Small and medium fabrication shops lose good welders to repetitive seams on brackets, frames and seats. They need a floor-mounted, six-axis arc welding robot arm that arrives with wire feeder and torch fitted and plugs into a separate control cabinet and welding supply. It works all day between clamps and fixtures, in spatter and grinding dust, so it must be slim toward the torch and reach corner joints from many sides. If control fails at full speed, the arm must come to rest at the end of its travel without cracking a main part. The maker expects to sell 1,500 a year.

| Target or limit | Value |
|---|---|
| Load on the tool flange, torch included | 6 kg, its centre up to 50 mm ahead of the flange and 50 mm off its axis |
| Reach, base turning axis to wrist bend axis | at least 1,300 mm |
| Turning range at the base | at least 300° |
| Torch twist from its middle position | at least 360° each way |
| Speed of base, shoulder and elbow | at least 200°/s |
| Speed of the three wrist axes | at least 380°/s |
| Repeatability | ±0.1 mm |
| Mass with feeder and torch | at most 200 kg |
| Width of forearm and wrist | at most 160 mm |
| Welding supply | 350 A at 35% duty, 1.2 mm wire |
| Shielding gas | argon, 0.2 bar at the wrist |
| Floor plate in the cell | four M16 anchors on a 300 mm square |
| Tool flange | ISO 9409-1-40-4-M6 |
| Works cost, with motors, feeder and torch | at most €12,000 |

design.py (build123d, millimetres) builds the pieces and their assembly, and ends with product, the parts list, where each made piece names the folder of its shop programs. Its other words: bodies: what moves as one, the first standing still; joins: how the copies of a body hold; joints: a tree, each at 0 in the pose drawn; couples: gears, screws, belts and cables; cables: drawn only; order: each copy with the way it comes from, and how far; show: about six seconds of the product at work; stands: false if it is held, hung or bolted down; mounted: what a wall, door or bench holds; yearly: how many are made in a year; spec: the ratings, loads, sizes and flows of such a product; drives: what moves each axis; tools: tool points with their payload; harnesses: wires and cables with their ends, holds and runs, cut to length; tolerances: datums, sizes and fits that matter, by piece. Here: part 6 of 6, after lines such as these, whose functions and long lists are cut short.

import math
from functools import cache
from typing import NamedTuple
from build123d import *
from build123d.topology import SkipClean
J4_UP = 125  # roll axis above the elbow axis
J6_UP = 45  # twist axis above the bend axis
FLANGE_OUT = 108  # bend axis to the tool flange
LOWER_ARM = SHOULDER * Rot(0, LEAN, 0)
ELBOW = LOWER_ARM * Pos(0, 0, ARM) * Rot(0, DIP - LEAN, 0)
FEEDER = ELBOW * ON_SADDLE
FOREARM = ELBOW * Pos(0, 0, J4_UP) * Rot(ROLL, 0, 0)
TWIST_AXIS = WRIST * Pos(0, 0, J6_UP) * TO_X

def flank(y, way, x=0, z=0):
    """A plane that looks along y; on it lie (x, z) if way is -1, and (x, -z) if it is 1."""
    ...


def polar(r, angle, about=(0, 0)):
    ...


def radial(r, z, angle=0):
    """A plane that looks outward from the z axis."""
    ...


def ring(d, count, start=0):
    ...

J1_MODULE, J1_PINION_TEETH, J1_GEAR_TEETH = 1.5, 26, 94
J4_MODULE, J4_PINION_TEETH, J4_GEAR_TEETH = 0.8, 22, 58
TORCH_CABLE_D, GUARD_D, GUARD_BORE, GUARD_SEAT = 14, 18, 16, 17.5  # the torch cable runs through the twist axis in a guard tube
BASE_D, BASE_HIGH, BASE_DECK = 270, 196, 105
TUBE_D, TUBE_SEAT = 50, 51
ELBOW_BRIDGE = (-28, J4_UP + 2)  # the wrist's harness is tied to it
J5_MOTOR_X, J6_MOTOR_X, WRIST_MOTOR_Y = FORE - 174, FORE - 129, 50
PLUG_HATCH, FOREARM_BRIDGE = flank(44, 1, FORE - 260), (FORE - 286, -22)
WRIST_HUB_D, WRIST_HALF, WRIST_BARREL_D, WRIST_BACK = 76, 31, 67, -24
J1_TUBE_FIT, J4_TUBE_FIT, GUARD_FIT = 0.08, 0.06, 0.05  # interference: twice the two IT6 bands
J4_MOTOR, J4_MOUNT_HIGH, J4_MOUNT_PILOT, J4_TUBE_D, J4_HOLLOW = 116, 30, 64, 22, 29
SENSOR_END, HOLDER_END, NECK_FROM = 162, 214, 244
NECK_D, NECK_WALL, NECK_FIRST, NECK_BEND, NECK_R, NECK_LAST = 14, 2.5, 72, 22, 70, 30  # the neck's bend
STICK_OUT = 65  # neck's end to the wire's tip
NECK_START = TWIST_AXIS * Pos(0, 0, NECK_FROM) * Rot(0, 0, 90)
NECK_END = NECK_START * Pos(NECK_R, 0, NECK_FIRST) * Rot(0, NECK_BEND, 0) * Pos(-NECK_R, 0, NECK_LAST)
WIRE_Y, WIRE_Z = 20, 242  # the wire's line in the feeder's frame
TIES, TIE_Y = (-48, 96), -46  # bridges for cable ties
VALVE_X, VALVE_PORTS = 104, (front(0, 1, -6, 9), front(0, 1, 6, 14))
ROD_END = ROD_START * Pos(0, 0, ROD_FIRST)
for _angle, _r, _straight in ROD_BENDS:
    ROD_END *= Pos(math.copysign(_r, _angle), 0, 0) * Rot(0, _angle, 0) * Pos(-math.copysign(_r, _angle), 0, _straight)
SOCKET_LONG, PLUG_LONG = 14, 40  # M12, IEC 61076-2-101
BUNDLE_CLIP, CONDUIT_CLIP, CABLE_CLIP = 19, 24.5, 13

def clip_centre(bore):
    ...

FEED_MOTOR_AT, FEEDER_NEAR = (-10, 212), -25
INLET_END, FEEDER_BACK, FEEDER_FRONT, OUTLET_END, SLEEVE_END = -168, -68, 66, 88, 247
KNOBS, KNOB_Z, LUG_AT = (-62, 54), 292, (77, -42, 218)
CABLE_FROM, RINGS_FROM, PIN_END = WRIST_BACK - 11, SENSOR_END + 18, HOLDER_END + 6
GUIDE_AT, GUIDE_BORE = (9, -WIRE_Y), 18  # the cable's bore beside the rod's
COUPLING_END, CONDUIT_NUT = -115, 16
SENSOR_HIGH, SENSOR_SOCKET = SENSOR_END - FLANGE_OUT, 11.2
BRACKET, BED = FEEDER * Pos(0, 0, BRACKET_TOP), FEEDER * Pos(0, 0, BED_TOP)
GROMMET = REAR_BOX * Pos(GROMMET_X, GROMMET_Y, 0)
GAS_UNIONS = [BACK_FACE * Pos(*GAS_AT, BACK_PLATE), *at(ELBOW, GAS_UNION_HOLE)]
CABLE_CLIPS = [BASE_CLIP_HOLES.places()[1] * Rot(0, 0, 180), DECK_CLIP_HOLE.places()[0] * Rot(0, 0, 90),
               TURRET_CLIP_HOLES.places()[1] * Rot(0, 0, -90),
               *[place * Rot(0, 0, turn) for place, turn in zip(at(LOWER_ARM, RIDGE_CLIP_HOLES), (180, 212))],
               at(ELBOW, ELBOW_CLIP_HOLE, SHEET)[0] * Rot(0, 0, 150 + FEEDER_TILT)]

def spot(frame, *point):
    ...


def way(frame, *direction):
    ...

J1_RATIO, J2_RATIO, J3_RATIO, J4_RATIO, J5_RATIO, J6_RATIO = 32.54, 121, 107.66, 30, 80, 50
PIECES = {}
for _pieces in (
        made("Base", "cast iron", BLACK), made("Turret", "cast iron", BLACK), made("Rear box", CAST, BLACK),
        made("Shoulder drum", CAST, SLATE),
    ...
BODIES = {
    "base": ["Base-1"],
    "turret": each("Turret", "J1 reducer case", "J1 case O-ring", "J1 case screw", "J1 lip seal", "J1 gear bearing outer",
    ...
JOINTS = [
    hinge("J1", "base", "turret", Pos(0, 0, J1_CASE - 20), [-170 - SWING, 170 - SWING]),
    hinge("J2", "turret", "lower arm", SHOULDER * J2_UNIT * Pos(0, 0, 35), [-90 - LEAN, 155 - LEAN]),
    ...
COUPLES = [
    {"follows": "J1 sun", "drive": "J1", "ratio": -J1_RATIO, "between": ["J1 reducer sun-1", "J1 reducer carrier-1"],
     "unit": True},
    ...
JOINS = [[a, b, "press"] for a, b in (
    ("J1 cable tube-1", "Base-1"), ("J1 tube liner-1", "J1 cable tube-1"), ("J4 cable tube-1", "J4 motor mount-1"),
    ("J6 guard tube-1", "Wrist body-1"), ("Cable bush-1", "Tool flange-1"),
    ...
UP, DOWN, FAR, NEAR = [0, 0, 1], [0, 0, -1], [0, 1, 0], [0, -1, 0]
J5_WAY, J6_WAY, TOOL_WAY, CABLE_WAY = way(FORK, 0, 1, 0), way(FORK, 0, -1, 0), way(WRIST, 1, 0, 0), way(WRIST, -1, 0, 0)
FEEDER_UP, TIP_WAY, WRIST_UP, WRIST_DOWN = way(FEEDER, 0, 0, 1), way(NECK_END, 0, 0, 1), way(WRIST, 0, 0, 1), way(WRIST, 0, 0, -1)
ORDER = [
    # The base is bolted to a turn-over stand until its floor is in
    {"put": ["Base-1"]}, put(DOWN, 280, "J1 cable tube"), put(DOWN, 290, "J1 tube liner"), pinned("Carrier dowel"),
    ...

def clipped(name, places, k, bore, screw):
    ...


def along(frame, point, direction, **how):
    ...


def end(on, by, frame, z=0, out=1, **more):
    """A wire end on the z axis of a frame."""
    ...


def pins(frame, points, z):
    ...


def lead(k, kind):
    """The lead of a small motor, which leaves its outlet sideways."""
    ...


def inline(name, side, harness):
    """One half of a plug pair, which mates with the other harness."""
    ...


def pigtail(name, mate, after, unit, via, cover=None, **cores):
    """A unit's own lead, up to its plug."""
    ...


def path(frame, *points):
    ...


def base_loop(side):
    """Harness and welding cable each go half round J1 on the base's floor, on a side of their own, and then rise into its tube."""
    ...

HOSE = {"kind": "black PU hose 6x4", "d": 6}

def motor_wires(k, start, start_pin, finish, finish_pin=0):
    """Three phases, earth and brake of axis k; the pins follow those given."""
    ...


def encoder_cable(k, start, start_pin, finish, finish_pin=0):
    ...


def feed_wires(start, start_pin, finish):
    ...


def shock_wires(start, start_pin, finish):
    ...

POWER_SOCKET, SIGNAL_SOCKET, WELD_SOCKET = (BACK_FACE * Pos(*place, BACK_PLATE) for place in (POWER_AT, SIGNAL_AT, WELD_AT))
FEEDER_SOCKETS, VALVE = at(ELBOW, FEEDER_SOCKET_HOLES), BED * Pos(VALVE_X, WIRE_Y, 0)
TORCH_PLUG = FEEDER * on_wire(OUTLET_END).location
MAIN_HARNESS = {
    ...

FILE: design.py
    "runs": [["power", 65, "socket split"], ["phases", 65, "socket split"],
             {"via": ["socket split", 51, "base split"], "cover": "ties"}, ["base split", 43, "base"],
             ["power", 75, [28, 305, 48], "plate earth"], ["power", 43, "base earth"], ["gas in", 115, "base split"],
             *[[f"b{k}", length, [12 * k - 36, 246, 100], [4 * k + 4, 262, 66], "base split"]
               for k, length in enumerate((215, 200, 160, 175, 190, 155), 1)],
             {"via": ["base", 930, *base_loop(1), [9, 0, 180], [9, 0, 260], "column"], "cover": "braid"},
             ["column", 26.3, "turret split"],
             {"via": ["turret split", 175, [-25, 25, 408], [-65, 62, 385], [-84, 76, 362], "m1"], "cover": "ties"},
             ["turret split", 180, [-25, 22, 412], [-62, 66, 402], [-88, 60, 384], "e1"],
             {"via": ["turret split", 145, [18, 10, 406], [56, 16, 408], [68, 46, 424], "m2"], "cover": "ties"},
             ["turret split", 190, [18, 4, 404], [60, 12, 402], [74, 55, 410], [80, 82, 426], "e2"],
             {"via": ["turret split", 265, [-35, -24, 406], [-90, -43, 398], [-170, -38, 392], "spout"], "cover": "braid"},
             {"via": ["spout", 238, [-200, -52, 292], [-170, -100, 268], [-115, -130, 261], "turret"], "cover": "conduit 18"},
             {"via": ["turret", 455, [20, -145, 275], [95, -178, 340], [128, -176, 430], "shoulder"], "cover": "conduit 18"},
             ["shoulder", 75, *path(LOWER_ARM, (-52, -156, 108), (-63, -156, 96)), "arm earth"],
             {"via": ["shoulder", 390, *path(LOWER_ARM, (-58, -142, 130), (-78, -132, 260), (-68, -124, 405)), "arm gland"],
              "cover": "braid"},
             {"via": ["arm gland", 430, *path(LOWER_ARM, (-45, -240, 455), (35, -262, 478), (108, -178, 498)), "elbow gland"],
              "cover": "conduit 18"},
             ["elbow gland", 51, "elbow split"], ["elbow split", 110, spot(ELBOW, 95, 32, 4), "m3"],
             ["elbow split", 145, *path(ELBOW, (108, 36, 6), (65, 60, 0)), "e3"],
             ["elbow split", 75, "motors"], ["elbow split", 73, "encoders"],
             {"via": ["elbow split", 270, *path(ELBOW, (105, 20, -15), (20, 30, -46), (-42, 32, -32)), "J4 motor"],
              "cover": "sleeve"},
             ["elbow split", 305, *path(ELBOW, (108, 20, -20), (20, 28, -54), (-56, 32, -34)), "J4 encoder"],
             {"via": ["elbow split", 80, spot(ELBOW, 105, 8, 32), "feed"], "cover": "sleeve"},
             {"via": ["elbow split", 85, spot(ELBOW, 105, 10, 40), "shock"], "cover": "twisted"},
             ["elbow split", 265, *path(ELBOW, (102, 8, 28), (55, -16, 48), (0, -24, 54)), "gas out"]],
    # The phases of J1 to J3 go by the heavy poles, all else by the light ones
    "wires": [*[[net, f"phases.{3 * k - 2 + n}" if n < 3 else f"power.{3 * k - 5 + n}", *rest]
                for k in (1, 2, 3) for n, (net, _, *rest) in enumerate(motor_wires(k, "power", 0, f"m{k}"))],
              *motor_wires(4, "power", 9, "J4 motor"), *motor_wires(5, "power", 15, "motors"), *motor_wires(6, "power", 21, "motors", 6),
              *feed_wires("power", 27, "feed"), *shock_wires("power", 31, "shock"),
              *[["PE", f"power.{pin}", f"{place} earth.1", "AWG14 green-yellow flex PTFE 600 V"]
                for pin, place in ((34, "base"), (35, "arm"), (37, "plate"))]],
    "cables": [*[encoder_cable(k, f"b{k}", 0, f"e{k}") for k in (1, 2, 3)], encoder_cable(4, "b4", 0, "J4 encoder"),
               encoder_cable(5, "b5", 0, "encoders"), encoder_cable(6, "b6", 0, "encoders", 7),
               HOSE | {"from": "gas in", "to": "gas out"}]}

MOTOR_LEADS = {  # the harness that they meet, the step after which they are plugged, and the ways of motor and encoder lead
    4: ("Main", "Plate gasket-1", [130, *path(ELBOW, (-40, 32, 52), (5, 26, 54))], [125, *path(ELBOW, (-52, 32, 58), (-12, 24, 60))]),
    5: ("Wrist", "Tension screw-2", [55], [61]),
    6: ("Wrist", "Tension screw-4", [105, spot(FOREARM, J5_MOTOR_X - 2, 0, -26)], [110, spot(FOREARM, J5_MOTOR_X - 2, 18, -26)])}
PIGTAILS = [
    *[pigtail(f"J{k} motor", mate, after, lead(k, "power"), via, "sleeve", wires=motor_wires(k, f"J{k} motor", 0, "unit"))
      for k, (mate, after, via, _) in MOTOR_LEADS.items()],
    *[pigtail(f"J{k} encoder", mate, after, lead(k, "encoder"), via, cables=[encoder_cable(k, f"J{k} encoder", 0, "unit")])
      for k, (mate, after, _, via) in MOTOR_LEADS.items()],
    *[pigtail(name, "Main", "Plate gasket-1", end(f"Feeder socket-{k + 1}", "lead", FEEDER_SOCKETS[k], -8, -1, pitch=1.8), via,
              "sleeve", wires=wires(name, 0, "unit"))
      for k, (name, wires, via) in enumerate((("feed", feed_wires, [160, *path(ELBOW, (0, -8, 46), (-60, -18, 30))]),
                                              ("shock", shock_wires, [155, spot(ELBOW, 0, 8, 48)])))]]

WRIST_PLUGS = {"J5 motor": 60, "J5 encoder": 61, "J6 motor": 50, "J6 encoder": 49}
WRIST_HARNESS = {
    "name": "Wrist", "after": "Forearm-1",
    "ends": inline("motors", -1, "Main") | inline("encoders", -1, "Main")
            | {name: inline(name, 1, f"{name} lead")[name] for name in WRIST_PLUGS},
    "holds": {"split": along(ELBOW, (14, 36, 62), (-1, 0, 0.3)),
              "elbow tie": along(ELBOW, (ELBOW_BRIDGE[0], 0, ELBOW_BRIDGE[1] - 5), (1, 0, 0), tie="Elbow housing-1"),
              "forearm tie": along(FOREARM, (FOREARM_BRIDGE[0], 0, FOREARM_BRIDGE[1] + 5), (1, 0, 0), tie="Forearm-1")},
    "runs": [["motors", 65, "split"], ["encoders", 74, "split"],
             {"via": ["split", 150, *path(ELBOW, (-35, 30, 68), (-60, 14, 96)), "elbow tie", 472,
                      *path(ELBOW, (115, 0, J4_UP), (200, 0, J4_UP), (330, 0, J4_UP - 16)), "forearm tie"],
              "cover": "braid"},
             *[["forearm tie", length, name] for name, length in WRIST_PLUGS.items()]],
    "wires": motor_wires(5, "motors", 0, "J5 motor") + motor_wires(6, "motors", 6, "J6 motor"),
    "cables": [encoder_cable(5, "encoders", 0, "J5 encoder"), encoder_cable(6, "encoders", 7, "J6 encoder")]}

SIGNAL_NETS = ["+5V", "GND", "+5V", "GND", *[f"SD{k}{pole}" for k in range(1, 7) for pole in "PN"], "FG"]
SIGNAL_HARNESS = {
    "name": "Signal", "after": "@connector plate",
    "ends": {"socket": end("Signal socket-1", "solder", SIGNAL_SOCKET, -10, -1,
                           pins=pins(SIGNAL_SOCKET, ring(13, 11) + ring(6, 5) + [(0, 0)], -10)),
             "board": {"board": "Encoder board-1", "ref": "J1"}},
    "runs": [["socket", 190, [-48, 250, 68], [-36, 214, 105], "board"]],
    "cables": [{"kind": "17x0.14 screened cable, twisted pairs and drain wire", "d": 7.2, "from": "socket", "to": "board",
                "cores": [[net, str(k), str(k), "grey" if net == "FG" else ("black", "red", "violet", "blue")[k % 2 + 2 * (k > 4)],
                           0.22 if k <= 4 else 0.02] for k, net in enumerate(SIGNAL_NETS, 1)]}]}

WELDING_HARNESS = {
    "name": "Welding", "after": "Plate gasket-1",
    "ends": {"socket": end("Welding socket-1", "screw", WELD_SOCKET, -14, -1, amps=350, mm2=70),
             "lug": {"on": "Lug screw-1", "by": "ring M8", "at": spot(FEEDER, *LUG_AT), "out": way(FEEDER, -0.4, -0.45, -0.8),
                     "row": NEAR, "amps": 350, "mm2": 70}},
    "holds": {f"c{k}": clipped("Cable clip", CABLE_CLIPS, k, CABLE_CLIP, f"Clip screw-{k + 4}" if k < 6 else "Elbow clip screw-1")
              for k in range(1, 7)}
             | {"grommet": along(GROMMET, (0, 0, clip_centre(CABLE_CLIP)[2]), (1, 0, 0), by="Box grommet-1", after="Box grommet-1")},
    "runs": [["socket", 129, "c1"],
             {"via": ["c1", 1000, *base_loop(-1), [-11, 0, 180], [-11, 2, 260], [-22, 40, 315], [-70, 72, 305], [-125, 62, 280], "c2"],
              "cover": "braid"},
             ["c2", 22, "grommet", 380, [-222, 30, 268], [-226, -50, 256], [-172, -120, 243], [-100, -129, 233], "c3", 515, [60, -175, 262],
              [122, -200, 356], [126, -200, 469], "c4", 207, "c5",
              500, [100, -186, 915], [116, -180, 982], [210, -160, 1030], [300, -105, 1072], "c6", 104, "lug"]],
    "wires": [["WELD", "socket.1", "lug.1", "60 mm2 black flex silicone", 210]]}

FEEDER_HARNESS = {
    "name": "Feeder",
    "ends": {**{name: end(f"Feeder socket-{k + 1}", "M12 4", FEEDER_SOCKETS[k], SOCKET_LONG + PLUG_LONG,
                          drawn=f"Feeder plug-{k + 1}", keyed=f"{'AB'[k]} coding") for k, name in enumerate(("feed", "sensor"))},
             "union": end("Gas union-2", "fitting", GAS_UNIONS[1], 20),
             "inlet": end("Gas valve-1", "fitting", VALVE * VALVE_PORTS[0].location, 24),
             "motor": end("Feeder motor-1", "lead", FEEDER * Pos(FEED_MOTOR_AT[0], -62, FEED_MOTOR_AT[1]) * Rot(0, 250, 0), 32),
             "valve": end("Gas valve-1", "lead", VALVE * flank(-14, -1, -3, 32).location),
             "torch": end("Torch cable plug-1", "lead", TORCH_PLUG * radial(15, 83, -40).location)},
    "holds": {f"tie {k}": along(BRACKET, (x, TIE_Y, 5.5), (1, 0, 0), tie="Feeder bracket-1") for k, x in enumerate(TIES, 1)},
    "runs": [{"via": ["feed", 330, *path(FEEDER, (-190, -22, 92), (-222, -36, 72), (-200, -48, 62), (-150, -48, 100)), "tie 1"],
              "cover": "sleeve"},
             ["sensor", 345, *path(FEEDER, (-180, 10, 112), (-222, -14, 88), (-195, -56, 72), (-110, -58, 132)), "tie 1"],
             ["union", 340, *path(FEEDER, (-170, -22, 112), (-218, -34, 84), (-190, -66, 64), (-120, -62, 120)), "tie 1"],
             {"via": ["tie 1", 120, *path(FEEDER, (-78, -48, 156), (-86, -58, 180)), "motor"], "cover": "sleeve"},
             {"via": ["tie 1", 145, "tie 2"], "cover": "sleeve"},
             {"via": ["tie 2", 110, *path(FEEDER, (124, -46, 162), (108, -26, 188)), "valve"], "cover": "sleeve"},
             ["tie 2", 145, *path(FEEDER, (145, -40, 153), (166, -10, 160)), "inlet"],
             ["tie 2", 205, *path(FEEDER, (140, -44, 138), (188, -25, 150), (185, -12, 195)), "torch"]],
    "wires": [["FEED+", "feed.1", "motor.1", "AWG20 red", 2.7], ["FEED-", "feed.2", "motor.2", "AWG20 black", 2.7],
              ["VALVE+", "feed.3", "valve.1", "AWG20 orange", 0.2], ["VALVE-", "feed.4", "valve.2", "AWG20 grey", 0.2]],
    "cables": [{"kind": "2x0.34 cable", "d": 4.5, "from": "sensor", "to": "torch",
                "cores": [["SHOCK1", "1", "1", "brown", 0.01], ["SHOCK2", "2", "2", "blue", 0.01]]},
               HOSE | {"from": "union", "to": "inlet"}]}

GAS_HARNESS = {
    "name": "Gas", "ends": {"valve": end("Gas valve-1", "fitting", VALVE * VALVE_PORTS[1].location, 24),
                            "torch": end("Torch cable plug-1", "fitting", TORCH_PLUG * Pos(-12, 0, 40) * Rot(0, -45, 0), 4)},
    "runs": [["valve", 305, *path(FEEDER, (207, 30, 174), (250, 42, 235), (197, 28, 275)), "torch"]],
    "cables": [HOSE | {"from": "valve", "to": "torch"}]}

# The wire's liner lies in the gas hose and runs unbroken from the feeder, straight through the wrist, to the neck.
TORCH_HARNESS = {
    "name": "Torch", "after": "Torch cable end-1",
    "ends": {"feeder": end("Torch cable plug-1", "mould", TORCH_PLUG, SLEEVE_END - OUTLET_END),
             "wrist": end("Torch cable end-1", "mould", TWIST_AXIS, CABLE_FROM, -1)},
    "holds": {"guide": along(ROD_END, (*GUIDE_AT, -11), (0, 0, 1), by="Cable guide-1")},
    "runs": [{"via": ["feeder", 275, "guide", 650, [935, 15, 1008], [1015, 15, 984], [1048, 15, 930], [1020, 10, 862],
                      [955, 0, 785], "wrist"], "cover": "sleeve"}],
    "wires": [*[["WELD", f"feeder.{k}", f"wrist.{k}", "16 mm2 black flex silicone", 70] for k in (1, 2, 3)],
              ["SHOCK1", "feeder.4", "wrist.4", "AWG26 brown PTFE", 0.01], ["SHOCK2", "feeder.5", "wrist.5", "AWG26 blue PTFE", 0.01]],
    "cables": [{"kind": "black PTFE hose 6x4", "d": 6, "from": "feeder", "to": "wrist"}]}

SENSOR_LEADS = {  # from the slip ring's brushes; they turn with the torch
    "name": "Sensor", "after": "Rotary connector-1",
    "ends": {"sensor": end("Shock sensor-1", "JST GH 2", TWIST_AXIS * Pos(SENSOR_SOCKET, 0, 0), SENSOR_END + 3),
             "brushes": end("Rotary connector-1", "lead", TWIST_AXIS * Pos(-10.5, 0, 0), RINGS_FROM, -1, pitch=1.2)},
    "runs": [["brushes", 45, *path(TWIST_AXIS, *[(*polar(SENSOR_SOCKET, angle), RINGS_FROM - 5) for angle in (135, 90, 45)]), "sensor"]],
    "wires": [[f"SHOCK{n}", f"sensor.{n}", f"brushes.{n}", f"AWG28 {colour} flex PTFE", 0.01] for n, colour in ((1, "brown"), (2, "blue"))]}
HARNESSES = [MAIN_HARNESS, *PIGTAILS, WRIST_HARNESS, SIGNAL_HARNESS, WELDING_HARNESS, FEEDER_HARNESS, GAS_HARNESS, TORCH_HARNESS,
             SENSOR_LEADS]


def drive(joint, stator, torque, ratio, efficiency, speed, limit):
    """Motor torque through the gearing; the peak is three times that, or what the reducer bears."""
    rated = round(torque * ratio * efficiency)
    return {"joint": joint, "by": [stator, stator.replace("stator", "rotor")], "rated": min(rated, limit[0]),
            "peak": min(3 * rated, limit[1]), "speed": speed, "brake": True}


PRESS_FITS = [("Base", (TUBE_SEAT / 2, 0, BASE_DECK + 9), "JS6"), ("J1 cable tube", ((TUBE_SEAT + J1_TUBE_FIT) / 2, 0, 9), "js6"),
              ("J4 motor mount", (J4_TUBE_D / 2, 0, 3.5), "JS6"),
              ("J4 cable tube", ((J4_TUBE_D + J4_TUBE_FIT) / 2, 0, 3.5), "js6"),
              ("Wrist body", (WRIST_BACK + 3, GUARD_SEAT / 2, J6_UP), "JS6"),
              ("J6 guard tube", ((GUARD_SEAT + GUARD_FIT) / 2, 0, WRIST_BACK + 3), "js6")]


def pose(seconds, *angles, **how):
    return {"move": {f"J{k}": angle for k, angle in enumerate(angles, 1)}, "seconds": seconds, **how}


product = {
    "name": "Six-axis arc welding robot arm",
    "yearly": 1500,
    "pieces": PIECES, "bodies": BODIES, "joins": JOINS, "joints": JOINTS, "couples": COUPLES, "order": ORDER,
    "harnesses": HARNESSES,
    "drives": [drive("J1", "J1 motor stator-1", 3.18, J1_RATIO * J1_GEAR_TEETH / J1_PINION_TEETH, 0.8, 225, (490, 1225)),
               drive("J2", "J2 motor stator-1", 5.4, J2_RATIO, 0.8, 225, (600, 1500)),
               drive("J3", "J3 motor stator-1", 2.39, J3_RATIO, 0.8, 225, (245, 612)),
               # the seals of the J4 reducer's hollow shaft take 0.6 of the 1.27 N m at its input
               drive("J4", "J4 motor stator-1", 0.48, J4_RATIO * J4_GEAR_TEETH / J4_PINION_TEETH, 0.45, 425, (27, 50)),
               drive("J5", "Wrist motor stator-1", 0.32, J5_RATIO, 0.7, 425, (24, 51)),
               drive("J6", "Wrist motor stator-2", 0.32, J6_RATIO, 0.5, 629, (21, 44)) | {"with": "J5"}],
    "tools": [{"on": "Tool flange-1", "at": spot(TWIST_AXIS, 0, 0, FLANGE_OUT), "payload_kg": 6}],
    "cables": [
        {"d": 10, "finish": "#3a3c40 rubber",
         "through": [["elbow", spot(FEEDER, INLET_END + COUPLING_END - CONDUIT_NUT, WIRE_Y, WIRE_Z), way(FEEDER, -1, 0, -0.3)],
                     ["elbow", [-70, 30, 1232], [-0.62, 0.1, -0.78]], ["turret", [-190, 90, 960], [-0.15, 0.2, -1]],
                     ["turret", [-265, 250, 400], [0, 0.1, -1]], ["turret", [-262, 282, 5], [0, 0, -1]]]},
        # the spiral liner's last length, through the wrist and the neck to the contact tip
        {"d": 3, "finish": "steel",
         "through": [["flange", spot(TWIST_AXIS, 0, 0, CABLE_FROM + 1), TOOL_WAY],
                     ["flange", spot(NECK_START, 0, 0, NECK_FIRST), TOOL_WAY],
                     ["flange", spot(NECK_END, 0, 0, -NECK_LAST), TIP_WAY],
                     ["flange", spot(NECK_END, 0, 0, 18), TIP_WAY]]},
        # the welding wire; it and the contact tip are bare, at 15 to 36 V, and under 80 V while the arc is struck
        {"d": 1.2, "finish": "copper",
         "through": [["flange", spot(NECK_END, 0, 0, 48), TIP_WAY], ["flange", spot(NECK_END, 0, 0, STICK_OUT), TIP_WAY]]}],
    "show": [pose(1.5, -45, -20, -25, 70, -30, -400),
             pose(1.5, -17.4, 0.4, -9.3, 7.3, 11.5, -20.9),
             pose(0.6, -17.2, 4.3, -5.5, 9.7, 4, -24),
             pose(1.2, -8.8, 1.1, -1.4, 5.4, 1.5, -12.7, steady=True),
             pose(1.2, 0, 0, 0, 0, 0, 0, steady=True)],
    "tolerances": {name: {"features": [{"at": list(point), "size": size}]} for name, point, size in PRESS_FITS},
    "stands": False, "mounted": ["Base-1"],
    "spec": {"grams": 178000,
             "flows": [{"of": "argon", "bar": 0.2, "in": spot(TWIST_AXIS, 0, 0, CABLE_FROM + 4), "out": spot(NECK_END, 6, 0, 48),
                        "bore": 2.5}]}}
